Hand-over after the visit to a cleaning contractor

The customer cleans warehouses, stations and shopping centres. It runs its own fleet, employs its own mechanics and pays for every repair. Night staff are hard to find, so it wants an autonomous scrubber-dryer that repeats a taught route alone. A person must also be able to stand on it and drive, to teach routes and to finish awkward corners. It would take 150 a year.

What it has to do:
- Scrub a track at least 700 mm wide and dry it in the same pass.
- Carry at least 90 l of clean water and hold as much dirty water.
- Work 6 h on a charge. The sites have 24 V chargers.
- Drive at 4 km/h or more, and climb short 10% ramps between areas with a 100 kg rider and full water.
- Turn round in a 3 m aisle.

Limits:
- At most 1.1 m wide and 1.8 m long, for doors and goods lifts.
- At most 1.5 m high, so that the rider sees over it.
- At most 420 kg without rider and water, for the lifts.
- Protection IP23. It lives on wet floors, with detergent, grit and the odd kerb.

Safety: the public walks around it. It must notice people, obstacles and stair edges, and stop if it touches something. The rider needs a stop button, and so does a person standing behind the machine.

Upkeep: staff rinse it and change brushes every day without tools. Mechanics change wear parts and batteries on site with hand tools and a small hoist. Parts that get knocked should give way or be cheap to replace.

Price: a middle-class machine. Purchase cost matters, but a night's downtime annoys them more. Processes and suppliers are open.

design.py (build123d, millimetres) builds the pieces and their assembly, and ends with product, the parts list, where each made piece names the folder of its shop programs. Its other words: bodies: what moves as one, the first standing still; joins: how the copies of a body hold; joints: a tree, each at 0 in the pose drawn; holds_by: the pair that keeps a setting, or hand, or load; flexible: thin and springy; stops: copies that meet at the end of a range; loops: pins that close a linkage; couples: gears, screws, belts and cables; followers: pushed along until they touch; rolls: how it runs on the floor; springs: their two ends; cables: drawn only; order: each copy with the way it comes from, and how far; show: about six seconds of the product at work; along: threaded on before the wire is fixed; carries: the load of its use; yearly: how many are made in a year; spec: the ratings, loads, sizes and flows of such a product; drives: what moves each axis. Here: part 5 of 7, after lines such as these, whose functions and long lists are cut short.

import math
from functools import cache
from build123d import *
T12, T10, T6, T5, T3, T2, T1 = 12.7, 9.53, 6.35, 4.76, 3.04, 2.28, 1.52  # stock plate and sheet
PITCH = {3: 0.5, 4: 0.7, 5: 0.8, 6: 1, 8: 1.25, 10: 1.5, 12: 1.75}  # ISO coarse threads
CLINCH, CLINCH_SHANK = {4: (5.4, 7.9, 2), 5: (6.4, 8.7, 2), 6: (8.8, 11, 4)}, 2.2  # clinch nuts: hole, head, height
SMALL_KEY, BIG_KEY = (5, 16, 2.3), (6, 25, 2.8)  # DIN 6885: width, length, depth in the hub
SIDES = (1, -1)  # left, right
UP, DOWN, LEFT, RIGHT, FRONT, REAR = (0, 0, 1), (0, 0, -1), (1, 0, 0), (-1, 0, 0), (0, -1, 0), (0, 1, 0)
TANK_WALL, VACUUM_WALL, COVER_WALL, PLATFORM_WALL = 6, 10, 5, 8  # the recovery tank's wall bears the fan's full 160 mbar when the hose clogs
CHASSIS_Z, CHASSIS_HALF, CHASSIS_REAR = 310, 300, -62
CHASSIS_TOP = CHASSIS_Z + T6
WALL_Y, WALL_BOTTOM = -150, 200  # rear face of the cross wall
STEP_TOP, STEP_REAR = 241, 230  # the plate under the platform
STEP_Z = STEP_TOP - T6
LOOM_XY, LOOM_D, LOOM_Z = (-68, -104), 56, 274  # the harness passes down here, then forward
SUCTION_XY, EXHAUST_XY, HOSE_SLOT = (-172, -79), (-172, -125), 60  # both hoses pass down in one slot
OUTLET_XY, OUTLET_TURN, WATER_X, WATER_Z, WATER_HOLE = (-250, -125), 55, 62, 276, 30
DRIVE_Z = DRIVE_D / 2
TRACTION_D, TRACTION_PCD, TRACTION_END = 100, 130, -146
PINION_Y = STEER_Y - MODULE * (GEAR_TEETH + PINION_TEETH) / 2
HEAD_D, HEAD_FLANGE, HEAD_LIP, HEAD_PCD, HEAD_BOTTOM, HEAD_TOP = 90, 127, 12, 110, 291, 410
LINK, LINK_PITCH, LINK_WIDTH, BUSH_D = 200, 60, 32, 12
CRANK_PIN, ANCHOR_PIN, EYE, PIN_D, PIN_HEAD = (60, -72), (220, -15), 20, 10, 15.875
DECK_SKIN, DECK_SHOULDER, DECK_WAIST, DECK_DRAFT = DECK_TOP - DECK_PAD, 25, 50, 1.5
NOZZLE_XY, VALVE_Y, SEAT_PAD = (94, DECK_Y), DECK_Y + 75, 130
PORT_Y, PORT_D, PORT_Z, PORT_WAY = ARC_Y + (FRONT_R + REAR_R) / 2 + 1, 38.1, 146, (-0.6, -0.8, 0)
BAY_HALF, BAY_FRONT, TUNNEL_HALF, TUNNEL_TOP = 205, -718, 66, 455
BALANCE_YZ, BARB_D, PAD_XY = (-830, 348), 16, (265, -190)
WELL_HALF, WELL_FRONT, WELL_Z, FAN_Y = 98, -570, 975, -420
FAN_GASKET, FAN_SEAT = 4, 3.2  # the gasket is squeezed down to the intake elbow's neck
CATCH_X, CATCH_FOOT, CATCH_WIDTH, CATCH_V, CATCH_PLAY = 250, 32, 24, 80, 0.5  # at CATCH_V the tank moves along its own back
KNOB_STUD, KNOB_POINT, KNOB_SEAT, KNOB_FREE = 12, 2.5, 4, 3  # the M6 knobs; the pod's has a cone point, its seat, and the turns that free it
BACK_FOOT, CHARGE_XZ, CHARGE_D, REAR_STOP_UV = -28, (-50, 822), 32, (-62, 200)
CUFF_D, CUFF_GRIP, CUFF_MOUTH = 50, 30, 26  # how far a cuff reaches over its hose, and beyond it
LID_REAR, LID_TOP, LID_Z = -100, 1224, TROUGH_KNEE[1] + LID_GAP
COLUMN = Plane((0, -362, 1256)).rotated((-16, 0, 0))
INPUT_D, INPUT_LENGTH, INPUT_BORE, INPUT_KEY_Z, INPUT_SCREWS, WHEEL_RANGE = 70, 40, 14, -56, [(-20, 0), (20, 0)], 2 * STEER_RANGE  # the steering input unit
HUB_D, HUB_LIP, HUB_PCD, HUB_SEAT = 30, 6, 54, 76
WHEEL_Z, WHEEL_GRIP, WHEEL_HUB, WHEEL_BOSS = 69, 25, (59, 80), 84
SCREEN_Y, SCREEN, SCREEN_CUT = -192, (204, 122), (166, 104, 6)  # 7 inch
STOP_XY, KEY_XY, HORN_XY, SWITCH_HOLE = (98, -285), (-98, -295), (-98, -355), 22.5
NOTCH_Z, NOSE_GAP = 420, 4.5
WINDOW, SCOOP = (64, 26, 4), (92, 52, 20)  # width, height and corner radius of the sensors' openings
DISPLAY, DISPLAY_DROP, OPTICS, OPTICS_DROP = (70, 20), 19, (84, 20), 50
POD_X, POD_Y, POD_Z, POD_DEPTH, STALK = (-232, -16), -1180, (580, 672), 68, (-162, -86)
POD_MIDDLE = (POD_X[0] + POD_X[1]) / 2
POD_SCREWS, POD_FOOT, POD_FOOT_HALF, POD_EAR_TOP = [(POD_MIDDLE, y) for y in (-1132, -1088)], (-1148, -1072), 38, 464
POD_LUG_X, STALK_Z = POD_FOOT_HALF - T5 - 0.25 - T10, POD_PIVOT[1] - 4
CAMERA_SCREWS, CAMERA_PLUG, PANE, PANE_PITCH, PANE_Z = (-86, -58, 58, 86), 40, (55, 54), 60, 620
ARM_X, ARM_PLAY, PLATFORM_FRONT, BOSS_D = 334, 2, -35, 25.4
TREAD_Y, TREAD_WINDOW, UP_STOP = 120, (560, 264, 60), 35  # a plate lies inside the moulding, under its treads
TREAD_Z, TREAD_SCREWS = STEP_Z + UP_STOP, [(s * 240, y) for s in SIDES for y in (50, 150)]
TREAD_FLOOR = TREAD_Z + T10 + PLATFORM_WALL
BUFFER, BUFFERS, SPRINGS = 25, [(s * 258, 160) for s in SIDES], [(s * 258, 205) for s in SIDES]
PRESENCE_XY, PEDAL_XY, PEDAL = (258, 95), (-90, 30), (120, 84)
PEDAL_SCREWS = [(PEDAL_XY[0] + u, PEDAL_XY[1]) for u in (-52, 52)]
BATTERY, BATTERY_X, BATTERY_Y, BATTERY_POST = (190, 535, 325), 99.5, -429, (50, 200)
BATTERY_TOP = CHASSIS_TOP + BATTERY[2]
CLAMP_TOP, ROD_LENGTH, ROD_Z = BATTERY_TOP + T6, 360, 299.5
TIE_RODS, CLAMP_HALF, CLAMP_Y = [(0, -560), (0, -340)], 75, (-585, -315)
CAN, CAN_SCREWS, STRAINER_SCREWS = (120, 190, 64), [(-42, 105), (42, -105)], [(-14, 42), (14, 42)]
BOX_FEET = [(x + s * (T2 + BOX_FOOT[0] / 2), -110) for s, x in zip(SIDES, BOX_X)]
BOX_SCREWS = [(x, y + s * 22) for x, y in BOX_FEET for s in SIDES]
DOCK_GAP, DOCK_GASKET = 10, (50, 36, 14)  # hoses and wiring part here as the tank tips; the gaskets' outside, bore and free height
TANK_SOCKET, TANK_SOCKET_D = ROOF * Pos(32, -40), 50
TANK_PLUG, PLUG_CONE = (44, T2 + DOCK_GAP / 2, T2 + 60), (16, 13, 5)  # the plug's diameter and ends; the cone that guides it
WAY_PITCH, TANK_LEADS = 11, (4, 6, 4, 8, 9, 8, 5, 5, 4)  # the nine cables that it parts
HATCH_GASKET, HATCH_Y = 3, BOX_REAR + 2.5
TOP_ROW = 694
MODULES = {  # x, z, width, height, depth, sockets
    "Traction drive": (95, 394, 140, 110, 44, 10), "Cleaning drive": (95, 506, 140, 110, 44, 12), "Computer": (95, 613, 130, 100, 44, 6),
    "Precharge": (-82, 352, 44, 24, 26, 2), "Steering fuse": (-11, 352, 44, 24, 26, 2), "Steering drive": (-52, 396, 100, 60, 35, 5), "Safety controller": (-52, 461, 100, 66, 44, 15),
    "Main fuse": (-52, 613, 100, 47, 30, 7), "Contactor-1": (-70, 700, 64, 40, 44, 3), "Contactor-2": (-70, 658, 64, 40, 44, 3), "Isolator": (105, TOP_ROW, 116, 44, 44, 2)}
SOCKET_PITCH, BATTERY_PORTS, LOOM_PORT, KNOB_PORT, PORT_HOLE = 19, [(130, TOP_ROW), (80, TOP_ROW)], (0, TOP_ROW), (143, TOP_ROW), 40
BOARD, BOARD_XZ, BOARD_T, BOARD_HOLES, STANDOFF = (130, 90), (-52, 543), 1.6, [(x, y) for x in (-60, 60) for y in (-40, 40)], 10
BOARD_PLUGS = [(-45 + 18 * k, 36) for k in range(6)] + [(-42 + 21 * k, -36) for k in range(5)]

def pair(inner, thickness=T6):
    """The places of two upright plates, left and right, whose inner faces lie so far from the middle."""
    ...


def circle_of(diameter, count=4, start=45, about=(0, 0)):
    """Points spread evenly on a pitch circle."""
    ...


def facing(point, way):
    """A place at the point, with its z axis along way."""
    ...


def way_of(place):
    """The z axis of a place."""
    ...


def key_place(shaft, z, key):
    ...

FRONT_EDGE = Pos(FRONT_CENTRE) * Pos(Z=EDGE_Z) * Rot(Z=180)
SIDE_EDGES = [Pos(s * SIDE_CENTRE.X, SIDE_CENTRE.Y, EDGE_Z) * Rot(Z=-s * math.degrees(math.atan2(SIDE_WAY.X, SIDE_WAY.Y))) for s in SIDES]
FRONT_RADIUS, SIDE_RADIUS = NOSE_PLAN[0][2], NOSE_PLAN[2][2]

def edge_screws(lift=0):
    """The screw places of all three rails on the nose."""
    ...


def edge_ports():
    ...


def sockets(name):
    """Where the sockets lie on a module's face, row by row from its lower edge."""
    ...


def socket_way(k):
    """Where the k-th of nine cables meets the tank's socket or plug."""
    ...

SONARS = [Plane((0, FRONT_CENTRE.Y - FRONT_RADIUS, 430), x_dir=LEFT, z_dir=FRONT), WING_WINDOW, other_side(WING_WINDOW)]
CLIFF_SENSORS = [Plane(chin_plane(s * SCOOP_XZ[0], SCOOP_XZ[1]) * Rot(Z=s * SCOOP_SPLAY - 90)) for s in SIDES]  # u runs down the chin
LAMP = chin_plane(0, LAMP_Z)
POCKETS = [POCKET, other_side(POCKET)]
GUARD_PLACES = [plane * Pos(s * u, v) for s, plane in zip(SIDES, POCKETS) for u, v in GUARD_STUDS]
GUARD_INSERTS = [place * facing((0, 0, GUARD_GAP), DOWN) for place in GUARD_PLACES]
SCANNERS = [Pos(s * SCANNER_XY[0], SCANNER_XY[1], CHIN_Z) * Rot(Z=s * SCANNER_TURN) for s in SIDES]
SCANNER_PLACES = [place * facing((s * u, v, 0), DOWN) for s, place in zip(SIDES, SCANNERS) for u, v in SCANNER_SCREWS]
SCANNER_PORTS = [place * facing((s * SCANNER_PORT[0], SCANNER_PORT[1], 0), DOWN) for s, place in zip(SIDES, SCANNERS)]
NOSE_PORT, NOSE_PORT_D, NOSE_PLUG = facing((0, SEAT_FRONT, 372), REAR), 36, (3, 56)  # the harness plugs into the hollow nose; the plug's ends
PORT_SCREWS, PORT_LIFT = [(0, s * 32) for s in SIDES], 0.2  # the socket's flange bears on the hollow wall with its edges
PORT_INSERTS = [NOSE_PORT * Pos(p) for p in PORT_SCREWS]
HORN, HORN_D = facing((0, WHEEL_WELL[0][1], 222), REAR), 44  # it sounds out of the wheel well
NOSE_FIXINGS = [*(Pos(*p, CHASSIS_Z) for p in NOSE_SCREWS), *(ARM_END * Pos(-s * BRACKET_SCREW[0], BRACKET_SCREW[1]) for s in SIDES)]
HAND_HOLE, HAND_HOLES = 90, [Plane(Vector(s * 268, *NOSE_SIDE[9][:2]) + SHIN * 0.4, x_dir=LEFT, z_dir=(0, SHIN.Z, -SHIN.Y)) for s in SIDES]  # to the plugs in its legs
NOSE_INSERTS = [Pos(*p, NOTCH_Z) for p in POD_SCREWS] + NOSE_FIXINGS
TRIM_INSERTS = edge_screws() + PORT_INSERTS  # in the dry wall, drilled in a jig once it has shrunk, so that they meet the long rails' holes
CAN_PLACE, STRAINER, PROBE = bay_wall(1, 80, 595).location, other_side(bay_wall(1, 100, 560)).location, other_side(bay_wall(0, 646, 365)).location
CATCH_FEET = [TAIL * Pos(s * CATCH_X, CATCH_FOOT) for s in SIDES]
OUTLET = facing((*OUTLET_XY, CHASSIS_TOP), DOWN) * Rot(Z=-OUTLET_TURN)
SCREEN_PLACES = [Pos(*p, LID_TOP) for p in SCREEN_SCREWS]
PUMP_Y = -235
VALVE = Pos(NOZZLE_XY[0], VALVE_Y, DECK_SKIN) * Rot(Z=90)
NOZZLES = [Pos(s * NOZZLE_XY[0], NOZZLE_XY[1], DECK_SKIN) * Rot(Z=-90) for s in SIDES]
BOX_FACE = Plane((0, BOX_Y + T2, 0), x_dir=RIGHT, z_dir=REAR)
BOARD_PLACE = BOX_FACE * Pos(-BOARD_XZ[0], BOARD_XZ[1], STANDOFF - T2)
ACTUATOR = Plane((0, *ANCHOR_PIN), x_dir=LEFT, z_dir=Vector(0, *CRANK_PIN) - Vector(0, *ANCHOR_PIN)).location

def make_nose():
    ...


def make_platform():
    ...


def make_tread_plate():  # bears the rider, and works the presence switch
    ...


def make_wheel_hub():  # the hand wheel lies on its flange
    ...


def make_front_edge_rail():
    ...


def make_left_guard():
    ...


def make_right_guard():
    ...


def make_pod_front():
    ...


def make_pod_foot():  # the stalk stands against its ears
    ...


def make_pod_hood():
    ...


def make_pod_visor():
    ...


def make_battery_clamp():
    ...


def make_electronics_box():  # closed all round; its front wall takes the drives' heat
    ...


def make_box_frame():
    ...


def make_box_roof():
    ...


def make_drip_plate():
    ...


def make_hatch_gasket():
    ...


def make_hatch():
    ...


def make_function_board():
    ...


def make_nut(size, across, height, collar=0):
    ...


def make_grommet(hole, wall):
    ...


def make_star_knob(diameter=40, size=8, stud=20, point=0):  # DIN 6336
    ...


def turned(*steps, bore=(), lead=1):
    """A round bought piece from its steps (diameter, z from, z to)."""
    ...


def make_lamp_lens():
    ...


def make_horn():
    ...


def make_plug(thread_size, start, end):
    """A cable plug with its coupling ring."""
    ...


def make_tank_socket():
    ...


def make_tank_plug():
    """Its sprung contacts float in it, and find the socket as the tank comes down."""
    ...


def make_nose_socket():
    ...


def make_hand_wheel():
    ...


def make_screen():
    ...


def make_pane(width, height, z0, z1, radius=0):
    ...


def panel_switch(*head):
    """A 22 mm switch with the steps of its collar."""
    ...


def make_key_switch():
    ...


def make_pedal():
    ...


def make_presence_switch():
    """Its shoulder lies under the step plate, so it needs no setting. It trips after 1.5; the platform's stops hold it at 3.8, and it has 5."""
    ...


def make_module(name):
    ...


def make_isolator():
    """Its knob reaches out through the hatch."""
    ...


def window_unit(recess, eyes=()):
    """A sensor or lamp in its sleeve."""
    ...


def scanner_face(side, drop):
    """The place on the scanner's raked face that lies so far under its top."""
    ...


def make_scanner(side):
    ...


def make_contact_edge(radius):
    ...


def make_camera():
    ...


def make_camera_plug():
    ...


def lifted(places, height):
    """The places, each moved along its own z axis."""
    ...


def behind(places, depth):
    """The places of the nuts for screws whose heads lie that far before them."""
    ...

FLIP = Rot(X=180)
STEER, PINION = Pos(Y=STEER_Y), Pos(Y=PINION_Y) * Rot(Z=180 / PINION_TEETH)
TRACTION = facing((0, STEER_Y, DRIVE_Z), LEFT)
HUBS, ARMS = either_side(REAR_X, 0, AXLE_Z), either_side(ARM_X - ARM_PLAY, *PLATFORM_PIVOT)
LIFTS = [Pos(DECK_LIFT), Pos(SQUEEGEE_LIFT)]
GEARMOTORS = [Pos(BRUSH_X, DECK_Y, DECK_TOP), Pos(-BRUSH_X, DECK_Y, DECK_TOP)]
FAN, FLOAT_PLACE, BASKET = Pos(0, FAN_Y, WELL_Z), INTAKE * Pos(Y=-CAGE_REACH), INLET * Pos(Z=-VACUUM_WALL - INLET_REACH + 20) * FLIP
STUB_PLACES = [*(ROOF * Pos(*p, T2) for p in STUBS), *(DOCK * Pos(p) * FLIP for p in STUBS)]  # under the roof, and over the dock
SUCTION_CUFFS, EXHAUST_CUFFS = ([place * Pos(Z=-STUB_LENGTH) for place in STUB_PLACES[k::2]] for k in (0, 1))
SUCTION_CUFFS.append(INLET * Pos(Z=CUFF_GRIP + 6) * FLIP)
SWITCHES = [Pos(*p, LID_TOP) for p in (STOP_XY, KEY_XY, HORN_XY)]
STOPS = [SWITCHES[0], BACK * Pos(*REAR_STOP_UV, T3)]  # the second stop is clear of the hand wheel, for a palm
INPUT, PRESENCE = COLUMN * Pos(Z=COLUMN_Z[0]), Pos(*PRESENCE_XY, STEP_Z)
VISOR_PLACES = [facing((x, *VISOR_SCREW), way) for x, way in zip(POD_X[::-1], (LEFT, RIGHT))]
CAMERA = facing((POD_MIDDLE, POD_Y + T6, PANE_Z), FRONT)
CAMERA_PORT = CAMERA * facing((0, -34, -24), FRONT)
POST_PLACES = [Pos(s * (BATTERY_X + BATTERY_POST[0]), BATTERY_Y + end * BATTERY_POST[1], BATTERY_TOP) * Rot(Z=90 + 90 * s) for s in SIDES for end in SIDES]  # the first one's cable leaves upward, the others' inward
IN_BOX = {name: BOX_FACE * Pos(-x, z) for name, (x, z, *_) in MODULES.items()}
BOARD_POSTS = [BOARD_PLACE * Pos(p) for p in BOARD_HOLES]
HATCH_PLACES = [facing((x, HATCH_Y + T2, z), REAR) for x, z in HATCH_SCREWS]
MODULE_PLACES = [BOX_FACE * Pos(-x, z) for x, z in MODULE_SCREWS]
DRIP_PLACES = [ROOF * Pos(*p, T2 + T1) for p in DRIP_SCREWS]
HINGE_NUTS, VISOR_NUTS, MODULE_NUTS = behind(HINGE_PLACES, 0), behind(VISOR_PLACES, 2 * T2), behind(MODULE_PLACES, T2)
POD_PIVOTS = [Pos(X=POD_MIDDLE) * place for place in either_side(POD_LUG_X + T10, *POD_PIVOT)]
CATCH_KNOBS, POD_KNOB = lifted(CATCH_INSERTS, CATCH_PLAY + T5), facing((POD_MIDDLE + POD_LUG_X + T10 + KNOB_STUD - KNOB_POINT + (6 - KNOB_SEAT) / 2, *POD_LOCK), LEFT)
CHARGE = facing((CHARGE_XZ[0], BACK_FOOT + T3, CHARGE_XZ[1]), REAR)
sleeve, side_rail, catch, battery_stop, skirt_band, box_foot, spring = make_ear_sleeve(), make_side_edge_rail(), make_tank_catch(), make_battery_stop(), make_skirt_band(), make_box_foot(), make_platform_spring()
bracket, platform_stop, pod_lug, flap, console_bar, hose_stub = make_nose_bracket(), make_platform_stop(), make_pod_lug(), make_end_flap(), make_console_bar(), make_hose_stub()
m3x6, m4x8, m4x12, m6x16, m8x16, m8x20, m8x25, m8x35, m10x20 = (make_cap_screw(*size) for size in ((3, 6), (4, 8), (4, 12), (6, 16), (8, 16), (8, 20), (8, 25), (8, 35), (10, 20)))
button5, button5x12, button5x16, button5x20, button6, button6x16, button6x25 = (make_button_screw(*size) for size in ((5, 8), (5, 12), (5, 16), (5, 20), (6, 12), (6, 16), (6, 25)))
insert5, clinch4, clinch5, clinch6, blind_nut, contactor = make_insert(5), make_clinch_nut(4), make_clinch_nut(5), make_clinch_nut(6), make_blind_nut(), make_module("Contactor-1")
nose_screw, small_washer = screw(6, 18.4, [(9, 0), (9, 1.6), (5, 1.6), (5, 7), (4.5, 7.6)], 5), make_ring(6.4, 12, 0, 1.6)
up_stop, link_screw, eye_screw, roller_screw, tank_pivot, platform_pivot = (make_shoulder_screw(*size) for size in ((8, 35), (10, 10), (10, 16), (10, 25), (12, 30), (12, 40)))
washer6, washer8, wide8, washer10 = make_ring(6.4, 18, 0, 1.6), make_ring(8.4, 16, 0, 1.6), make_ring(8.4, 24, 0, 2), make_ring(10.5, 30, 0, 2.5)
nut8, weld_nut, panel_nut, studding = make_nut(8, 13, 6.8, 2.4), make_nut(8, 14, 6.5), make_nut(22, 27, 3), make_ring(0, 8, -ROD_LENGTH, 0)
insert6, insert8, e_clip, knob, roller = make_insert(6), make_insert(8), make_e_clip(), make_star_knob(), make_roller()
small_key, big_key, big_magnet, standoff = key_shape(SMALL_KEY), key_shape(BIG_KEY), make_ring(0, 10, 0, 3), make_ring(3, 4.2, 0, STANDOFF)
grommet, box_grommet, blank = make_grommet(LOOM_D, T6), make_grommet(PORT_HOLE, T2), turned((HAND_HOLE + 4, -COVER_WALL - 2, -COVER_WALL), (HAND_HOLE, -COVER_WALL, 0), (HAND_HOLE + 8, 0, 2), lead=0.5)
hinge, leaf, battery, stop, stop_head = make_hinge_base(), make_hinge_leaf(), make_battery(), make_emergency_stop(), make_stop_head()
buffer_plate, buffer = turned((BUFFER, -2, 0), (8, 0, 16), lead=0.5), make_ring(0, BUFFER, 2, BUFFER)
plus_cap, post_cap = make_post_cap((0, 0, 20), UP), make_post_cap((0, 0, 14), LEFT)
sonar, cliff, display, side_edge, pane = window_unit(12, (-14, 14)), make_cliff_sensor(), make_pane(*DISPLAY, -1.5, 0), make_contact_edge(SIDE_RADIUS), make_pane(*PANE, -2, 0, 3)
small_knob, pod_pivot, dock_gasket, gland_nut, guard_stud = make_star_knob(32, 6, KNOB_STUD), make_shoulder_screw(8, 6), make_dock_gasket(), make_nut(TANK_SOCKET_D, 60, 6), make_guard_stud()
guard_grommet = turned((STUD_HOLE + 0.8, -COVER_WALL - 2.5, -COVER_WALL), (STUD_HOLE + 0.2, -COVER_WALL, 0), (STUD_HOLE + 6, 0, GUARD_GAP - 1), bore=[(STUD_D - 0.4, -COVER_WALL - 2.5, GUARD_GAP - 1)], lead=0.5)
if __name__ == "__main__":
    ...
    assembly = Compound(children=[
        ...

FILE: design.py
        COLUMN * key_place(INPUT_BORE, INPUT_KEY_Z, SMALL_KEY) * small_key,  # Small key-3
        COLUMN * make_wheel_hub(),  # Wheel hub-1
        COLUMN * make_hand_wheel(),  # Hand wheel-1
        *[COLUMN * Pos(*p, HUB_SEAT) * small_washer for p in circle_of(HUB_PCD)],  # Wheel washer
        *[COLUMN * Pos(*p, HUB_SEAT + 1.6) * button6x25 for p in circle_of(HUB_PCD)],  # Wheel screw
        COLUMN * Pos(Z=WHEEL_HUB[1]) * washer6,  # Shaft washer-2
        COLUMN * Pos(Z=WHEEL_HUB[1] + 1.6) * button6,  # Shaft screw-2
        Pos(0, SCREEN_Y, LID_TOP) * make_screen(),  # Screen-1
        Pos(0, SCREEN_Y, LID_TOP) * make_pane(156, 92, 6, 8),  # Screen glass-1
        *[place * button5x20 for place in lifted(SCREEN_PLACES, 8)],  # Screen screw
        *[place * stop for place in STOPS],  # Emergency stop
        *[place * stop_head for place in STOPS],  # Stop head
        SWITCHES[1] * make_key_switch(),  # Key switch-1
        SWITCHES[2] * panel_switch((29, 0, 10), (22, 10, 13)),  # Horn button-1
        *[place * panel_nut for place in lifted(SWITCHES, -COVER_WALL - 3) + lifted(STOPS[1:], -T3 - 3)],  # Switch nut
        # nose
        Pos() * make_nose(),  # Nose-1
        *[place * insert6 for place in NOSE_INSERTS],  # Nose insert
        *[place * insert6 for place in SCANNER_PLACES],  # Scanner insert
        *[place * insert5 for place in TRIM_INSERTS],  # Trim insert
        *[place * nose_screw for place in lifted(NOSE_FIXINGS[:2], T6) + lifted(NOSE_FIXINGS[2:], T10)],  # Nose screw
        NOSE_PORT * Pos(Z=PORT_LIFT) * make_nose_socket(),  # Nose socket-1
        *[place * button5x12 for place in lifted(PORT_INSERTS, PORT_LIFT + NOSE_PLUG[0])],  # Socket screw
        NOSE_PORT * Pos(Z=PORT_LIFT) * make_plug(NOSE_PORT_D, *NOSE_PLUG),  # Nose plug-1
        HORN * make_horn(),  # Horn-1
        *[plane * blank for plane in HAND_HOLES],  # Nose blank
        FRONT_EDGE * make_front_edge_rail(),  # Front edge rail-1
        *[place * side_rail for place in SIDE_EDGES],  # Side edge rail
        *[place * button5x12 for place in edge_screws(T3)],  # Rail screw
        FRONT_EDGE * make_contact_edge(FRONT_RADIUS),  # Front contact edge-1
        *[place * side_edge for place in SIDE_EDGES],  # Side contact edge
        *[plane * sonar for plane in SONARS],  # Sonar
        *[plane * cliff for plane in CLIFF_SENSORS],  # Cliff sensor
        LAMP * window_unit(5),  # Lamp-1
        LAMP * make_lamp_lens(),  # Lamp lens-1
        SCANNERS[0] * make_scanner(1),  # Left scanner-1
        SCANNERS[1] * make_scanner(-1),  # Right scanner-1
        *[place * scanner_face(s, DISPLAY_DROP) * display for s, place in zip(SIDES, SCANNERS)],  # Scanner display
        *[place * m6x16 for place in lifted(SCANNER_PLACES, 6)],  # Scanner screw
        POCKETS[0] * make_left_guard(),  # Left guard-1
        POCKETS[1] * make_right_guard(),  # Right guard-1
        *[place * insert5 for place in GUARD_INSERTS],  # Guard insert
        *[place * guard_stud for place in GUARD_INSERTS],  # Guard stud
        *[place * guard_grommet for place in GUARD_PLACES],  # Guard grommet
        Pos() * make_pod_front(),  # Pod front-1
        Pos() * make_pod_hood(),  # Pod hood-1
        Pos() * make_pod_visor(),  # Pod visor-1
        *[place * button5 for place in VISOR_PLACES],  # Visor screw
        *[place * clinch5 for place in VISOR_NUTS],  # Visor nut
        *[Pos(X=POD_MIDDLE) * place * pod_lug for place in pair(POD_LUG_X, T10)],  # Pod lug
        Pos(X=POD_MIDDLE) * make_pod_foot(),  # Pod foot-1
        *[place * pod_pivot for place in POD_PIVOTS],  # Pod pivot
        POD_KNOB * make_star_knob(32, 6, KNOB_STUD, KNOB_POINT),  # Pod knob-1
        *[Pos(*p, NOTCH_Z + T5) * m6x16 for p in POD_SCREWS],  # Pod screw
        CAMERA * make_camera(),  # Camera-1
        CAMERA_PORT * make_camera_plug(),  # Camera plug-1
        *[CAMERA * Pos(X=k * PANE_PITCH) * pane for k in (-1, 0, 1)],  # Camera pane
        *[Pos(POD_MIDDLE + u, POD_Y + 20, POD_Z[1]) * button5 for u in CAMERA_SCREWS],  # Camera screw
        # platform
        Pos() * make_platform(),  # Platform-1
        *[place * platform_pivot for place in ARMS],  # Platform pivot
        Pos() * make_tread_plate(),  # Tread plate-1
        *[Pos(*p, TREAD_FLOOR) * button5x16 for p in TREAD_SCREWS],  # Tread screw
        *[Pos(*p, STEP_TOP) * spring for p in SPRINGS],  # Platform spring
        *[Pos(*p, TREAD_Z) * FLIP * up_stop for p in SPRINGS],  # Lift stop
        *[Pos(*p, STEP_TOP) * FLIP * buffer_plate for p in BUFFERS],  # Buffer plate
        *[Pos(*p, STEP_TOP) * buffer for p in BUFFERS],  # Buffer
        *[Pos(*p, STEP_Z) * FLIP * nut8 for p in BUFFERS],  # Buffer nut
        PRESENCE * make_presence_switch(),  # Presence switch-1
        PRESENCE * turned((9, 6, 9), (7, 9, UP_STOP), lead=0.3),  # Presence plunger-1
        PRESENCE * Pos(Z=T6) * make_nut(12, 17, 3),  # Presence nut-1
        Pos(*PEDAL_XY, TREAD_FLOOR) * make_pedal(),  # Pedal-1
        *[Pos(*p, TREAD_FLOOR + 6) * button5x20 for p in PEDAL_SCREWS],  # Pedal screw
        # battery and electronics
        *[Pos(s * BATTERY_X, BATTERY_Y, CHASSIS_TOP) * Rot(Z=90 - 90 * s) * battery for s in SIDES],  # Battery
        *[Pos(*p, ROD_Z + ROD_LENGTH) * studding for p in TIE_RODS],  # Tie rod
        *[Pos(*p, CHASSIS_Z) * FLIP * nut8 for p in TIE_RODS],  # Rod nut
        Pos() * make_battery_clamp(),  # Battery clamp-1
        *[Pos(*p, CLAMP_TOP) * nut8 for p in TIE_RODS],  # Clamp nut
        POST_PLACES[0] * plus_cap,  # Plus cap-1
        *[place * post_cap for place in POST_PLACES[1:]],  # Post cap
        Pos() * make_electronics_box(),  # Electronics box-1

        Pos() * make_box_frame(),  # Box frame-1
        Pos() * make_box_roof(),  # Box roof-1
        *[Pos(*p, CHASSIS_TOP) * box_foot for p in BOX_FEET],  # Box foot
        *[Pos(*p, CHASSIS_Z) * FLIP * m6x16 for p in BOX_SCREWS],  # Box screw
        *[place * hose_stub for place in STUB_PLACES],  # Hose stub
        Pos() * make_drip_plate(),  # Drip plate-1
        *[place * button5 for place in DRIP_PLACES],  # Drip screw
        *[place * blind_nut for place in behind(DRIP_PLACES, T1 + T2)],  # Drip nut
        *[place * dock_gasket for place in STUB_PLACES[2:]],  # Dock gasket
        TANK_SOCKET * make_tank_socket(),  # Tank socket-1
        TANK_SOCKET * make_tank_plug(),  # Tank plug-1
        *[TANK_SOCKET * Pos(Z=z) * gland_nut for z in (-6, T2 + DOCK_GAP + T3)],  # Gland nut
        *[Pos(X=s * CATCH_X) * catch for s in SIDES],  # Tank catch
        *[place * button6x16 for place in lifted(CATCH_FEET, T5)],  # Catch screw
        *[place * small_knob for place in CATCH_KNOBS],  # Catch knob
        IN_BOX["Traction drive"] * make_module("Traction drive"),  # Traction drive-1
        IN_BOX["Cleaning drive"] * make_module("Cleaning drive"),  # Cleaning drive-1
        IN_BOX["Computer"] * make_module("Computer"),  # Computer-1
        IN_BOX["Steering drive"] * make_module("Steering drive"),  # Steering drive-1
        IN_BOX["Safety controller"] * make_module("Safety controller"),  # Safety controller-1
        IN_BOX["Steering fuse"] * make_module("Steering fuse"),  # Steering fuse-1
        IN_BOX["Isolator"] * make_isolator(),  # Isolator-1
        *[IN_BOX[f"Contactor-{k}"] * contactor for k in (1, 2)],  # Contactor
        IN_BOX["Precharge"] * make_module("Precharge"),  # Precharge-1
        IN_BOX["Main fuse"] * make_module("Main fuse"),  # Main fuse-1
        *[place * m4x8 for place in lifted(MODULE_PLACES, 3)],  # Module screw
        *[place * clinch4 for place in MODULE_NUTS],  # Module nut
        *[place * standoff for place in lifted(BOARD_POSTS, -STANDOFF)],  # Standoff
        BOARD_PLACE * make_function_board(),  # Function board-1
        *[place * m3x6 for place in lifted(BOARD_POSTS, BOARD_T)],  # Board screw
        *[place * box_grommet for place in (BOX_FACE * Pos(-LOOM_PORT[0], LOOM_PORT[1]), facing((KNOB_PORT[0], HATCH_Y + T2, KNOB_PORT[1]), REAR))],  # Box grommet
        *[place * grommet for place in (Pos(*LOOM_XY, CHASSIS_TOP), facing((LOOM_XY[0], WALL_Y, LOOM_Z), REAR))],  # Chassis grommet
        Pos(*LOOM_XY, STEP_TOP) * make_grommet(PORT_HOLE, T6),  # Step grommet-1
        facing((WATER_X, WALL_Y, WATER_Z), REAR) * make_grommet(WATER_HOLE, T6),  # Hose grommet-1
        Pos() * make_hatch_gasket(),  # Hatch gasket-1
        Pos() * make_hatch(),  # Hatch-1
        *[place * button5x12 for place in HATCH_PLACES],  # Hatch screw
    ])


# ================================================================ cables and hoses
# Supply rails; the two-pole isolator, worked from outside, cuts them all off the battery
#   B+, 25.6 V, 55 A at work: two batteries in series, isolator, 125 A fuse, two contactors in series, then cleaning and traction drive. 25 mm2 each way.
#   Precharge, 1.7 A peak: from an output of the safety controller through 15 ohm and a diode into the drives, before the contactors close.
#   Steering, 25.6 V, 9 A peak: from the traction drive over 200 of 2 x 6 mm2 to a 20 A fuse, then 2 x 2.5 mm2.
#   Charging, 29.2 V, 66 A: socket, 80 A fuse, isolator. Two single cores of 16 mm2.
#   Control, 25.6 V, 5.7 A: 10 A fuse, function board and its 16 A relay; the key switch carries only that relay's coil, behind a 1 A fuse.
#     Each branch has its fuse on the board: computer and safety controller 4 A, water pump 2 A, valve, dosing pump, lamp and horn 1 A.
#     Computer and safety controller pass these 24 V on to their sensors and the screen. 5 V, 0.2 A: on the function board.
# Drivers and inputs, each with one sheathed cable that holds all of its leads
#   Traction drive: traction motor (21 A, 60 A peak), spring brake and encoder, pedal.
#   Cleaning drive: brush motors (15 A each), vacuum motor (24 A), both actuators (2.5 A each) with their potentiometers.
#   Steering drive: steering motor (4 A, 9 A peak), angle sensor.
#   Safety controller: both emergency stops in series, presence switch, scanners, contact edges in series, cliff sensors, both channels of
#     the hand wheel, and the charge socket's third contact. Each of its two channels drops one contactor and one torque-off input of
#     each drive, and the brake closes. It reads the contactors' mirror contacts, and won't restart after one has welded.
#   Computer: camera, screen, sonars in a chain, CAN to the drives and the board.
#   Function board: water pump, valve, dosing pump, lamp and horn, key switch, horn button, level probe (a broken lead reads as empty).
# All that leads to the recovery tank and its lid parts at the dock, by itself, as the tank tips: with the battery bay open the machine can't run, but the batteries stay live.
# All that leads into the nose at the nose's plug or the camera's.
# The frame is insulated from the battery, as on all battery trucks. A full recovery tank shows in the fan's current, which its drive measures.
# Cables are tied to the chassis every 200, and the other hose ends have a cuff or an ear clip; these are left undrawn
LAYER = -84  # the leads in the box run in this plane
FRONT_LOOM = [(LOOM_PORT[0], LAYER, LOOM_PORT[1]), (0, -400, LOOM_PORT[1]), (0, -560, 678), (0, -707.5, 678), (0, -707.5, 560), (-48, -707.5, 490), (-48, -707.5, 432), (-48, -790, 432)]  # over the gap between the batteries
NOSE_LOOM = [*FRONT_LOOM, (-52, -935, 432), *((NOSE_PORT * Pos(Z=PORT_LIFT + NOSE_PLUG[1] + z)).position for z in (32, 0))]
IN_NOSE = [(NOSE_PORT * Pos(Z=PORT_LIFT - 22 - z)).position for z in (0, 24)]
LOW_LOOM = [(LOOM_XY[0], LAYER, 400), (*LOOM_XY, 355), (*LOOM_XY, LOOM_Z), (LOOM_XY[0], -205, LOOM_Z)]


def cable(diameter, *way, finish="black rubber"):
    """A cable along its corners, bent to three diameters and a half. A body's name stands before the corners that it carries."""
    body, corners = "frame", []
    for entry in way:
        if isinstance(entry, str):
            body = entry
        else:
            corners.append((body, Vector(entry)))
    legs = [b - a for (_, a), (_, b) in zip(corners, corners[1:])]
    room = [leg.length / (1 if k in (0, len(legs) - 1) else 2) - 0.5 for k, leg in enumerate(legs)]
    through = [(*corners[0], legs[0])]
    for k, (body, corner) in enumerate(corners[1:-1]):
        come, go = legs[k].normalized(), legs[k + 1].normalized()
        back = min(max(3.5 * diameter * math.tan(math.radians(come.get_angle(go)) / 2), diameter), room[k], room[k + 1])
        through += [(body, corner - come * back, come), (body, corner + go * back, go)]
    through.append((*corners[-1], legs[-1]))
    return {"d": diameter, "finish": finish, "through": [[body, [round(c, 1) for c in point], [round(c, 3) for c in ahead.normalized()]] for body, point, ahead in through]}


def lane(loom, k, pitch=7):
    """The corners of the k-th of nine cables that lie side by side in a loom."""
    points = [Vector(p) for p in loom]
    ways = [(b - a).normalized() for a, b in zip(points, points[1:])]
    aside, corners = (facing((0, 0, 0), ways[0]) * Pos((k % 3 - 1) * pitch, (k // 3 - 1) * pitch)).position, []
    for point, come, go in zip(points, ways[:1] + ways, ways + ways[-1:]):
        mitre = (come + go).normalized()
        corners.append(point + aside - come * (aside.dot(mitre) / come.dot(mitre)))
        aside -= mitre * (2 * aside.dot(mitre))
    return corners


def lead(place, point, way=UP, reach=25):
    """The last two corners of a cable that ends on a point of a placed piece."""
    return [(place * Pos(Vector(point) + Vector(way) * reach)).position, (place * Pos(point)).position]


def plug(name, k, layer=LAYER):
    """The first two corners of a cable that starts on a socket in the box."""
    start = (BOARD_PLACE * Pos(*BOARD_PLUGS[k], BOARD_T) if name == BOARD_NAME else IN_BOX[name] * Pos(*sockets(name)[k], MODULES[name][4])).position
    return [start, Vector(start.X, layer, start.Z)]


def patch(diameter, start, end, layer=LAYER, **more):
    """A cable from one socket in the box to another."""
    return cable(diameter, *plug(*start, layer), *plug(*end, layer)[::-1], **more)


def up_duct(k, start, *way, **more):
    """Two cables: from a socket in the box to the k-th way of the socket in its roof, and on from the tank's plug."""
    below, inside = lead(TANK_SOCKET, (*socket_way(k), -12), DOWN, 45)
    return [cable(TANK_LEADS[k], *plug(*start), (below.X, LAYER, below.Z - 35), below, inside, **more),
            cable(TANK_LEADS[k], "tank", *lead(TANK_SOCKET, (*socket_way(k), TANK_PLUG[2]), UP, 40)[::-1], *way, **more)]


def into_nose(diameter, k, start, *way):
    """Two cables: from a socket in the box to the nose's plug, in the k-th lane, and on from the nose's socket."""
    return [cable(diameter, *plug(*start), *lane(NOSE_LOOM, k)), cable(diameter, *lane(IN_NOSE, k), *way)]


def into_lid(k):
    """The corners of the k-th cable that runs up the fan's duct and, with a bow at the hinge, into the lid."""
    x = 2 + 7 * k
    return [(x, -130, 1020), (x, -250, 1070), "lid", (x, -135, 1092), (x, -135, 1134), (x, -190, 1134)]


def under_box(start, k, *way, **more):
    """A thin cable from a socket in the box down through the chassis plate, beside the loom, and on to the rear of it."""
    x, y = LOOM_XY[0] + 8 * k, LOOM_XY[1] + 19
    return cable(4, *plug(*start), (x, -74, 400), (x, y, 345), (x, y, 298), *way, **more)


BOARD_NAME, RED, HOSE = "Function board", "red rubber", "grey rubber"
POSTS_X, POSTS_Z = BATTERY_X + BATTERY_POST[0], BATTERY_TOP + 14
REAR_POSTS, FRONT_POSTS = (BATTERY_Y + s * BATTERY_POST[1] for s in SIDES)
EDGE_LEADS = [lead(place, (0, 0, T3), DOWN, 32) for place in edge_ports()]  # front, left, right
SENSOR_BACKS = [lead(plane.location, (0, 0, -26), DOWN, 14) for plane in (SONARS[0], *CLIFF_SENSORS, LAMP)]
WING_SONARS = [lead(plane.location, (0, -WINDOW[1] / 2, -18), FRONT, 40) for plane in SONARS[1:]]
INTO_WING = [[(s * 265, -1060, 440), (s * 335, -900, 470), (s * 347, -760, 560)] for s in SIDES]
DOWN_LEG = [[(s * 40, -1085, 320), (s * 130, -1000, 275), (s * 195, -920, 285), (s * 222, -840, 270), (s * 217, -850, 180)] for s in SIDES]
POD_CONDUIT = [(-25, -995, 470), (-35, -1075, 490), (POD_MIDDLE + 18, -1137, 500)]
EXHAUST_Z, DROP_Y = WELL_Z + FAN_SEAT + 40, (CHASSIS_REAR + PLATFORM_FRONT) / 2  # hoses drop between chassis plate and platform
SUCTION_ENDS, EXHAUST_ENDS = ([lead(place, (0, 0, -CUFF_MOUTH), DOWN, reach) for place, reach in zip(cuffs, (40, 26, 40))] for cuffs in (SUCTION_CUFFS, EXHAUST_CUFFS))
VALVE_Z, GLAND = DECK_SKIN + 15, ((-16.5, 17, 50), UP, 26)
PORT_END = Vector(0, PORT_Y, PORT_Z) + Vector(PORT_WAY) * (PORT_D + 20)
STRAINER_TAILS, DOSING_LEADS = [lead(STRAINER, (-50, 0, z), RIGHT, 40) for z in (16, 42)], [lead(CAN_PLACE, (-12, -CAN[1] / 2 - 26, z), FRONT, 20) for z in (20, 34)]
CABLES = [
    # battery and drives
    cable(10, (POSTS_X - 13, FRONT_POSTS, POSTS_Z), (13 - POSTS_X, FRONT_POSTS, POSTS_Z)),
    cable(10, (POSTS_X, REAR_POSTS, POSTS_Z + 8), (POSTS_X, REAR_POSTS + 4, TOP_ROW), *lead(BOX_FACE, (-BATTERY_PORTS[0][0], TOP_ROW, 0), DOWN, 24), finish=RED),
    cable(10, (13 - POSTS_X, REAR_POSTS, POSTS_Z), (-60, REAR_POSTS + 6, POSTS_Z + 4), (50, -222, POSTS_Z + 8), *lead(BOX_FACE, (-BATTERY_PORTS[1][0], TOP_ROW, 0), DOWN, 40)),
    patch(10, ("Isolator", 0), ("Main fuse", 5), -74, finish=RED), patch(10, ("Isolator", 1), ("Main fuse", 6), -74),
    patch(10, ("Main fuse", 1), ("Contactor-1", 2), -74, finish=RED), patch(10, ("Contactor-1", 0), ("Contactor-2", 2), -74, finish=RED),
    patch(10, ("Contactor-2", 0), ("Cleaning drive", 6), -74, finish=RED), patch(10, ("Main fuse", 0), ("Cleaning drive", 0), -74),
    patch(10, ("Cleaning drive", 5), ("Traction drive", 5), -74, finish=RED), patch(10, ("Cleaning drive", 1), ("Traction drive", 1), -74),
    patch(12, ("Traction drive", 6), ("Steering fuse", 0), -76), patch(8, ("Steering fuse", 1), ("Steering drive", 0), -92),
    # charging, and its interlock
    *(half for k, start, u, v, finish in ((3, ("Main fuse", 3), -6, -4, RED), (5, ("Main fuse", 4), 6, -4, "black rubber"), (8, ("Safety controller", 8), 0, 7, "black rubber"))
      for half in up_duct(k, start, (-10, -140, CHARGE_XZ[1] + 44 + v), *lead(CHARGE, (u, v, -68), DOWN, 45), finish=finish)),
    # control supply and CAN
    patch(6, ("Main fuse", 2), (BOARD_NAME, 0)), patch(5, (BOARD_NAME, 6), ("Computer", 3), -96), patch(5, (BOARD_NAME, 7), ("Safety controller", 5)),
    patch(4, ("Computer", 5), (BOARD_NAME, 8)), patch(4, ("Computer", 0), ("Cleaning drive", 7)), patch(4, ("Cleaning drive", 2), ("Traction drive", 2)), patch(4, ("Traction drive", 7), ("Steering drive", 3)),
    # the safety outputs: each contactor's coil and mirror contact, precharge, and each drive's two torque-off inputs
    patch(5, ("Safety controller", 4), ("Contactor-1", 1), -72), patch(5, ("Safety controller", 14), ("Contactor-2", 1), -78),
    patch(4, ("Safety controller", 13), ("Precharge", 1), finish=RED), patch(4, ("Precharge", 0), ("Traction drive", 9), finish=RED),
    *(patch(4, ("Safety controller", k), drive, -78) for k, drive in ((10, ("Cleaning drive", 11)), (11, ("Traction drive", 8)), (12, ("Steering drive", 4)))),
    # forward, over the batteries
    cable(6, *plug("Steering drive", 1), *lane(FRONT_LOOM, 8), *lead(Pos(0, PINION_Y, CHASSIS_TOP), (0, 48, 110), REAR, 26)),
    cable(4, *plug("Steering drive", 2), *lane(FRONT_LOOM, 5)[:-3], *lead(STEER, (0, 32, HEAD_TOP + 11), REAR, 30)),
    *(half for k in (0, 1) for half in into_nose(5, k, ("Safety controller", k), *DOWN_LEG[k], *lead(SCANNER_PORTS[k], (0, 0, 0), DOWN))),
    *into_nose(4, 3, ("Safety controller", 2), (250, -1075, 400), *EDGE_LEADS[1]),
    cable(4, *EDGE_LEADS[1][::-1], (255, -1085, 385), *EDGE_LEADS[0]), cable(4, *EDGE_LEADS[0][::-1], (-255, -1085, 385), *EDGE_LEADS[2]),
    *into_nose(4, 2, ("Safety controller", 7), *SENSOR_BACKS[1]), cable(4, *SENSOR_BACKS[1][::-1], (0, -1060, 285), *SENSOR_BACKS[2]),
    *into_nose(5, 4, ("Computer", 1), (0, -1150, 390), *SENSOR_BACKS[0]),
    *(cable(4, *SENSOR_BACKS[0][::-1], (s * 30, -1152, 392), (s * 120, -1110, 384), (s * 235, -1085, 405), *wing, *sonar) for s, wing, sonar in zip(SIDES, INTO_WING, WING_SONARS)),
    *into_nose(5, 6, (BOARD_NAME, 5), *SENSOR_BACKS[3]), cable(4, *lane(IN_NOSE, 5), (12, -1075, 300), *lead(HORN, (0, 0, -30), DOWN, 40)),
    cable(5, *plug("Computer", 2), *lane(NOSE_LOOM, 7)[:-2], *POD_CONDUIT[:2], (POD_MIDDLE, -1095, 455), "pod", (POD_MIDDLE, -1150, 445), *lead(CAMERA_PORT, (0, 0, CAMERA_PLUG), UP, 20)),
    cable(32, *POD_CONDUIT[:2], "pod", POD_CONDUIT[2], finish=HOSE),
    # up to fan and console
    *up_duct(4, ("Cleaning drive", 10, -74), (-8, -135, 990), (-8, -240, 1078), *lead(FAN, (0, 60, FAN_SEAT + 100), REAR, 60)),
    *up_duct(1, ("Computer", 4), *into_lid(0)[:-1], *lead(Pos(0, SCREEN_Y, LID_TOP), (0, 0, -38), DOWN, 52)),
    *up_duct(0, (BOARD_NAME, 1), *into_lid(1), (-70, -295, 1160), *lead(SWITCHES[1], (0, 0, -46), DOWN, 18)),
    *up_duct(2, (BOARD_NAME, 2), *into_lid(2), (-70, -345, 1160), *lead(SWITCHES[2], (0, 0, -46), DOWN, 18)),
    *up_duct(6, ("Safety controller", 9), *into_lid(3), *lead(INPUT, (0, INPUT_D / 2 + 12, -20), REAR, 30)),
    *up_duct(7, ("Safety controller", 6), *lead(STOPS[1], (0, -4, -46), DOWN, 30)),
    cable(5, "tank", *lead(STOPS[1], (0, 4, -46), DOWN, 20)[::-1], *into_lid(4)[1:], (60, STOP_XY[1], 1160), *lead(STOPS[0], (0, 0, -46), DOWN, 18)),
    # down, under the chassis; the fork's two end in a rolling loop that is 500 long, and full lock takes 390
    *(cable(d, *plug("Traction drive", k, -74), (x + 22, -86, 385), *lane(LOW_LOOM, n, 11)[2:], (x, -300, 294), (x, -560, 294), (x, -635, z), (-163, -690, z), (-163, -868, z), "fork", (-88, -850, z), *lead(TRACTION, (0, 48, TRACTION_END + 18), REAR, z - DRIVE_Z - 48))
      for d, k, n, x, z in ((10, 0, 0, -98, 205), (5, 3, 3, -84, 215))),
    cable(8, *plug("Cleaning drive", 8, -76), *lane(LOW_LOOM, 5, 11), (-50, -285, 240), (50, -270, 232), "brush deck", *lead(GEARMOTORS[0], (-56, 210, 52), RIGHT, 70)),
    cable(8, *plug("Cleaning drive", 9, -76), *lane(LOW_LOOM, 6, 11), (-90, -290, 262), (-75, -290, 208), "brush deck", *lead(GEARMOTORS[1], (56, 210, 52), LEFT, 65)),
    cable(5, *plug("Cleaning drive", 3), *lane(LOW_LOOM, 1, 11), (-30, -290, 296), (-32, -480, 296), (-32, -490, 245), "deck actuator", *lead(LIFTS[0] * ACTUATOR, *GLAND)),
    cable(5, *plug(BOARD_NAME, 9), *lane(LOW_LOOM, 2, 11), (-40, -320, WATER_Z + 8), *lead(Pos(WATER_X, PUMP_Y, WATER_Z), (0, -60, 0), FRONT, 25)),
    cable(4, *plug(BOARD_NAME, 10), *lane(LOW_LOOM, 4, 11), (-62, -300, 262), (-50, -250, 205), "brush deck", (30, -275, 212), *lead(VALVE, (0, 15, 44), REAR)),
    cable(5, *plug("Cleaning drive", 4), *lane(LOW_LOOM, 7, 11)[:2], (*LOOM_XY, 205), (-55, -60, 203), "swing", (-28, -20, 214), (-28, 110, 214), (-28, 118, 165), "squeegee actuator", *lead(LIFTS[1] * ACTUATOR, *GLAND)),
    cable(4, *plug("Traction drive", 4), *lane(LOW_LOOM, 8, 11)[:2], (LOOM_XY[0], LOOM_XY[1] + 20, STEP_TOP + 6), "platform", *lead(Pos(*PEDAL_XY, TREAD_FLOOR), (0, 0, 0), DOWN, 40)),
    cable(4, *plug("Safety controller", 3), (-86, LAYER, 400), (-84, -102, 355), (-76, -110, 206), (-40, -143, 206), (PRESENCE_XY[0], -143, 206), (PRESENCE_XY[0], -100, 180), *lead(PRESENCE, (0, 0, -34), DOWN, 20)),
    under_box((BOARD_NAME, 3), -1, (-110, DROP_Y + 10, 298), (-206, DROP_Y + 10, 298), (-204, DROP_Y + 10, 365), (PROBE * Pos(6, 0, 10)).position),
    under_box((BOARD_NAME, 4), 1, (-30, -66, 298), (170, -66, 298), (196, DROP_Y, 298), (196, DROP_Y, 400), *DOSING_LEADS[1]),
    # clean water: both halves of the tank, cock and strainer, pump, valve, nozzles; detergent joins before the pump
    cable(18, *((s * (TUNNEL_HALF - 24), *BALANCE_YZ) for s in SIDES), finish=HOSE),
    cable(15, *lead(OUTLET, (24, 0, CHASSIS_TOP - WATER_Z), LEFT, 69)[::-1], (-193, DROP_Y, 500), *STRAINER_TAILS[0], finish=HOSE),
    cable(15, *STRAINER_TAILS[1][::-1], (-171, DROP_Y, 500), (-171, DROP_Y, WATER_Z), (WATER_X, DROP_Y - 2, WATER_Z), (WATER_X, PUMP_Y + 52, WATER_Z), finish=HOSE),
    cable(12, (WATER_X - 46, PUMP_Y + 16, WATER_Z), (-30, PUMP_Y + 16, WATER_Z), (-30, PUMP_Y + 30, VALVE_Z), "brush deck", *lead(VALVE, (35, 0, 15), LEFT, 85), finish=HOSE),
    cable(12, "brush deck", (VALVE * Pos(-35, 0, 15)).position, (NOZZLES[0] * Pos(-24, 0, 15)).position, finish=HOSE),
    cable(12, "brush deck", *lead(VALVE, (0, 35, 15), REAR, 24)[::-1], (0, VALVE_Y + 66, VALVE_Z), *lead(NOZZLES[1], (-24, 0, 15), RIGHT, 117), finish=HOSE),
    cable(5, *DOSING_LEADS[0][::-1], (204, DROP_Y, 400), (204, DROP_Y, 292), (150, -90, WATER_Z), (WATER_X + 7, -110, WATER_Z), finish="white plastic"),
    # the fan's damp air goes down beside the box and out under the step plate, far from the cooling slots and the charge socket
    cable(44, "tank", (0, FAN_Y + 110, EXHAUST_Z), (0, -175, EXHAUST_Z), (-50, -140, 945), *EXHAUST_ENDS[1], finish=HOSE),
    cable(44, *EXHAUST_ENDS[0][::-1], (*EXHAUST_XY, 500), (*EXHAUST_XY, WALL_BOTTOM), finish=HOSE),
    # dirty water, from the squeegee to the roof: a stretch hose, tied to the swing head so that it keeps clear of links and axle stay; then on, past the fan, to the basket
    cable(46, *SUCTION_ENDS[0][::-1], (*SUCTION_XY, 500), (*SUCTION_XY, PORT_Z + 4), "swing", (-95, 40, PORT_Z), "beam", (-90, 270, PORT_Z), PORT_END + Vector(PORT_WAY) * 15),
    cable(44, "tank", *SUCTION_ENDS[1][::-1], (-62, -80, 935), (-70, -135, 1078), (-73, -440, 1078), *SUCTION_ENDS[2]),
]


# ================================================================ the product
def copies(text):
    """Names of copies: "Rail-1:2, Cross wall" gives Rail-1, Rail-2 and Cross wall-1."""
    names = []
    for entry in text.split(", "):
        name, _, numbers = entry.partition("-")
        first, _, last = (numbers or "1").partition(":")
        names += [f"{name}-{k}" for k in range(int(first), int(last or first) + 1)]
    return names


def made(material, finish, names):
    return {name: {"folder": name.lower().replace(" ", "_"), "material": material, "finish": finish} for name in names.split(", ")}


def standard(part, names, finish="zinc steel"):
    return {name: {"bought": part, "finish": finish} for name in names.split(", ")}


def unit(part, *pieces):
    """A bought unit from its pieces (name, material, finish, grams, threads...)."""
    return {name: {"bought": part, "material": material, "finish": finish, "grams": grams, **({"threads": threads} if threads else {})} for name, material, finish, grams, *threads in pieces}


def thread(size, start, end, male=False, pitch=None):
    """A thread between two points, or two heights on the z axis."""
    start, end = (list(p) if isinstance(p, tuple) else [0, 0, p] for p in (start, end))
    return {"male": male, "d": size, "pitch": pitch or PITCH[size], "from": start, "to": end}


def clinch_nuts(size, names):
    return unit(f"self-clinching nut M{size}, knurled shank", *((name, "hardened stainless steel", "stainless steel", {4: 0.8, 5: 0.9, 6: 2.7}[size], thread(size, -CLINCH_SHANK, CLINCH[size][2])) for name in names.split(", ")))


def tap_circle(size, points, start, end):
    return [thread(size, (*p, start), (*p, end)) for p in points]


def joined(how, pieces, to):
    """Joins the pieces, shared out evenly, to those named second."""
    pieces, to = copies(pieces), copies(to)
    return [[piece, to[k * len(to) // len(pieces)], how] for k, piece in enumerate(pieces)]


def put(pieces, way=None, travel=60):
    names = [pieces] if pieces.startswith("@") else copies(pieces)
    return {"put": names, **({"from": list(way), "travel": travel} if way is not None else {})}


def each(pieces, places, travel=30, sense=1):
    """One step for each copy, along the z axis of its place."""
    return [put(name, way_of(place) * sense, travel) for name, place in zip(copies(pieces), places)]


def sideways(pieces, travel=60):
    """The first half of the copies from the left, the second from the right."""
    names = copies(pieces)
    return [put(", ".join(half), way, travel) for half, way in ((names[:len(names) // 2], LEFT), (names[len(names) // 2:], RIGHT))]


def group(name, *steps):
    return {"group": name, "steps": list(steps)}


def hinge_joint(name, on, moves, at, axis, **more):
    return {"name": name, "type": "hinge", "on": on, "moves": moves, "at": list(at), "axis": list(axis), **more}


def knob_joint(name, on, place):
    return {"name": name, "type": "screw", "on": on, "moves": name, "at": list(place.position), "axis": list(way_of(place)), "pitch": PITCH[6], "range": [0, 360 * KNOB_STUD], "comes_out": True}


def actuator_at(degrees):
    """How far the actuator has run out, and turned, with the links raised by so many degrees."""
    drawn, moved = (Vector(0, *CRANK_PIN).rotate(Axis.X, a) - Vector(0, *ANCHOR_PIN) for a in (0, degrees))
    return round(moved.length - drawn.length, 2), round(math.copysign(drawn.get_angle(moved), drawn.cross(moved).X), 2)


def lift_joints(name, on, origin, limits):
    at = lambda y, z: Vector(origin) + Vector(0, y, z)
    strokes, turns = zip(*(actuator_at(limits[0] + k * (limits[1] - limits[0]) / 20) for k in range(21)))  # the actuator swings farthest on the way, not at the end
    return [hinge_joint(f"{name} arm", on, f"{name} arm", origin, LEFT, range=list(limits)),
            hinge_joint(f"{name} level", f"{name} arm", name, at(LINK, 0), RIGHT, range=list(limits)),
            *(hinge_joint(f"{name} {side} link", on, f"{name} {side} link", at(0, -LINK_PITCH), LEFT, range=list(limits)) for side in ("left", "right")),
            hinge_joint(f"{name} actuator", on, f"{name} actuator", at(*ANCHOR_PIN), LEFT, range=[min(turns), max(turns)]),
            {"name": f"{name} lift", "type": "slide", "on": f"{name} actuator", "moves": f"{name} rod", "at": list(at(*CRANK_PIN)), "axis": list(way_of(ACTUATOR)), "range": [min(strokes), max(strokes)]}]


def lift_loops(name, origin):
    pins = [(f"{name} left link", name, (LINK, -LINK_PITCH)), (f"{name} right link", name, (LINK, -LINK_PITCH)), (f"{name} rod", f"{name} arm", CRANK_PIN)]
    return [{"between": [a, b], "at": list(Vector(origin) + Vector(0, *p)), "axis": list(LEFT)} for a, b, p in pins]


def lift_bodies(name, k, left, right):
    """The moving bodies of the first or second linkage, given its lower links."""
    link, bush = 4 * k + 1, 8 * k + 1
    return {f"{name} arm": copies(f"Lift link-{link}:{link + 1}, Link bush-{bush}:{bush + 3}, Cross tube-{k + 1}, Lift crank-{2 * k + 1}:{2 * k + 2}, Actuator pin-{2 * k + 2}, Pin clip-{2 * k + 2}"),
            f"{name} left link": copies(left), f"{name} right link": copies(right), f"{name} actuator": copies(f"Actuator-{k + 1}"), f"{name} rod": copies(f"Actuator rod-{k + 1}")}


def arm_group(name, k):
    """The steps that weld a linkage's arm and bush its links."""
    link, bush = 4 * k + 1, 8 * k + 1
    return group(f"{name} arm", put(f"Cross tube-{k + 1}"), *sideways(f"Lift crank-{2 * k + 1}:{2 * k + 2}"), *sideways(f"Lift link-{link}:{link + 1}"),
                 put(f"Link bush-{bush}:{bush + 1}", RIGHT, 15), put(f"Link bush-{bush + 2}:{bush + 3}", LEFT, 15))


def actuator_steps(k):
    return [put(f"Actuator-{k + 1}, Actuator rod-{k + 1}", DOWN, 150), put(f"Actuator pin-{2 * k + 1}:{2 * k + 2}", RIGHT, 48), put(f"Pin clip-{2 * k + 1}:{2 * k + 2}", DOWN, 30)]


def rear_wheel_steps(k, out):
    first, second = (f"Wheel bearing inner-{n}, Wheel bearing outer-{n}" for n in (2 * k - 1, 2 * k))
    return [group(f"rear wheel {k}", put(f"Rear wheel-{k}, Rear tyre-{k}"), put(first, -Vector(out)), put(f"Wheel spacer-{k}", out), put(second, out)),
            put(f"@rear wheel {k}", out, 90), put(f"Axle washer-{k}", out), put(f"Axle screw-{k}", out)]


STEEL, STAINLESS, BLACK, DARK = "mild steel S235", "stainless steel 304", "#1b1c1e paint", "#1b1c1e plastic"
LIGHT_GREY, MID_GREY, RUBBER = "#b9bab8 plastic", "#9a9b99 plastic", "#202022 rubber"

product = {
    "name": "Autonomous stand-on scrubber-dryer",
    "yearly": 150,
    "pieces": {
        **made("HDPE", "#1c2f96 plastic", "Recovery tank"),
        **made("HDPE", MID_GREY, "Solution tank, Ear sleeve"),
        **made("HDPE", LIGHT_GREY, "Nose, Lid, Lock sleeve"),
        **made("HDPE", "#38393c plastic", "Platform, Intake pipe"),

        **made(STEEL, BLACK, "Rail, Cross wall, Cheek, Axle stay, Step plate, Pivot boss, Swing housing, Battery stop, Platform stop, Nose bracket, Fork, Lift lug, Anchor lug, Lift tower, Lift link, Cross tube, "
               "Lift crank, Yoke, Roll housing, Pinion shield, Carrier, Castor lug, Back panel, Hinge plate, Column plate, Front console rib, Rear console rib, Console bar, "
               "Pod front, Pod hood, Pod visor, Pod lug, Pod foot, Battery clamp, Electronics box, Box frame, Box roof, Drip plate, Box foot, Hatch, Tank catch"),
        "Chassis plate": {"folder": "chassis_plate", "material": STEEL, "finish": BLACK, "threads": tap_circle(8, TIE_RODS, CHASSIS_Z, CHASSIS_TOP)},
        **made("aluminium A356", "#3a3835 paint", "Deck plate"),
        **made("structural steel S355", BLACK, "Stub axle, Swing pin, Swing plate, Swing rib, Roll pin"),
        **made("steel C45", "zinc steel", "Kingpin, Kingpin spacer, Steering gear, Pinion, Column shaft, Wheel hub"),
        **made("aluminium 6061-T6", "anodised aluminium", "Steering housing, Kingpin cap, Column housing, Brush hub, Wheel spacer, Tread plate"),
        **made("aluminium 5052-H32", "#8b8c8b paint", "Front edge rail, Side edge rail"),
        **made(STAINLESS, "stainless steel", "Actuator pin, Front band, Rear band, Platform spring"),
        **made(STAINLESS, "#8b8c8b paint", "Skirt band"),
        **made(STAINLESS, BLACK, "Beam top, Front wall, Rear wall, Beam end, Roller post, Hose stub"),
        **made("rubber NR", "#4a1d16 rubber", "Front blade, Rear blade, End flap"),
        **made("rubber EPDM", "#a9aaa8 rubber", "Deck skirt"),
        **made("rubber EPDM", RUBBER, "Fan gasket, Hatch gasket, Cowl gasket"),
        **made("foam", "black foam", "Dock gasket"),
        **made("PETG", "#cfd0d2 plastic", "Column cowl"),
        **made("HDPE", "#77787a plastic", "Left guard, Right guard"),
        **made("FR4", "green", "Function board"),
        **standard("ISO4762 M3x6", "Board screw"),
        **standard("ISO4762 M4x8", "Sensor screw, Module screw"),
        **standard("ISO4762 M4x12", "Input screw"),
        **standard("ISO4762 M6x16", "Steering motor screw, Fan screw, Scanner screw, Pod screw, Box screw"),
        **standard("ISO4762 M8x16", "Swing stop"),
        **standard("ISO4762 M8x20", "Housing screw, Traction screw, Hub screw, Tank screw", "stainless steel"),
        **standard("ISO4762 M8x25", "Brush motor screw", "stainless steel"),
        **standard("ISO4762 M8x35", "Fork screw"),
        **standard("ISO4762 M10x20", "Axle screw"),
        **standard("ISO4762 M12x25", "Swing screw"),
        **standard("ISO4032 M10", "Castor nut", "stainless steel"),
        **standard("ISO7380 M5x8", "Valve screw, Pump screw, Camera screw, Visor screw, Shield screw, Drip screw, Latch screw", "stainless steel"),
        **standard("ISO7380 M6x12", "Blade screw, Flap screw, Panel screw, Hinge screw, Shaft screw", "stainless steel"),
        **standard("ISO7380 M6x16", "Leaf screw, Strainer screw, Can screw, Catch screw", "stainless steel"),
        **standard("ISO7380 M6x25", "Wheel screw", "stainless steel"),
        **standard("ISO7089 M6", "Wheel washer", "stainless steel"),
        **standard("ISO7380 M5x12", "Clip screw, Rail screw, Skirt screw, Hatch screw, Socket screw", "stainless steel"),
        **standard("ISO7380 M5x16", "Column screw, Cap screw, Tread screw", "stainless steel"),
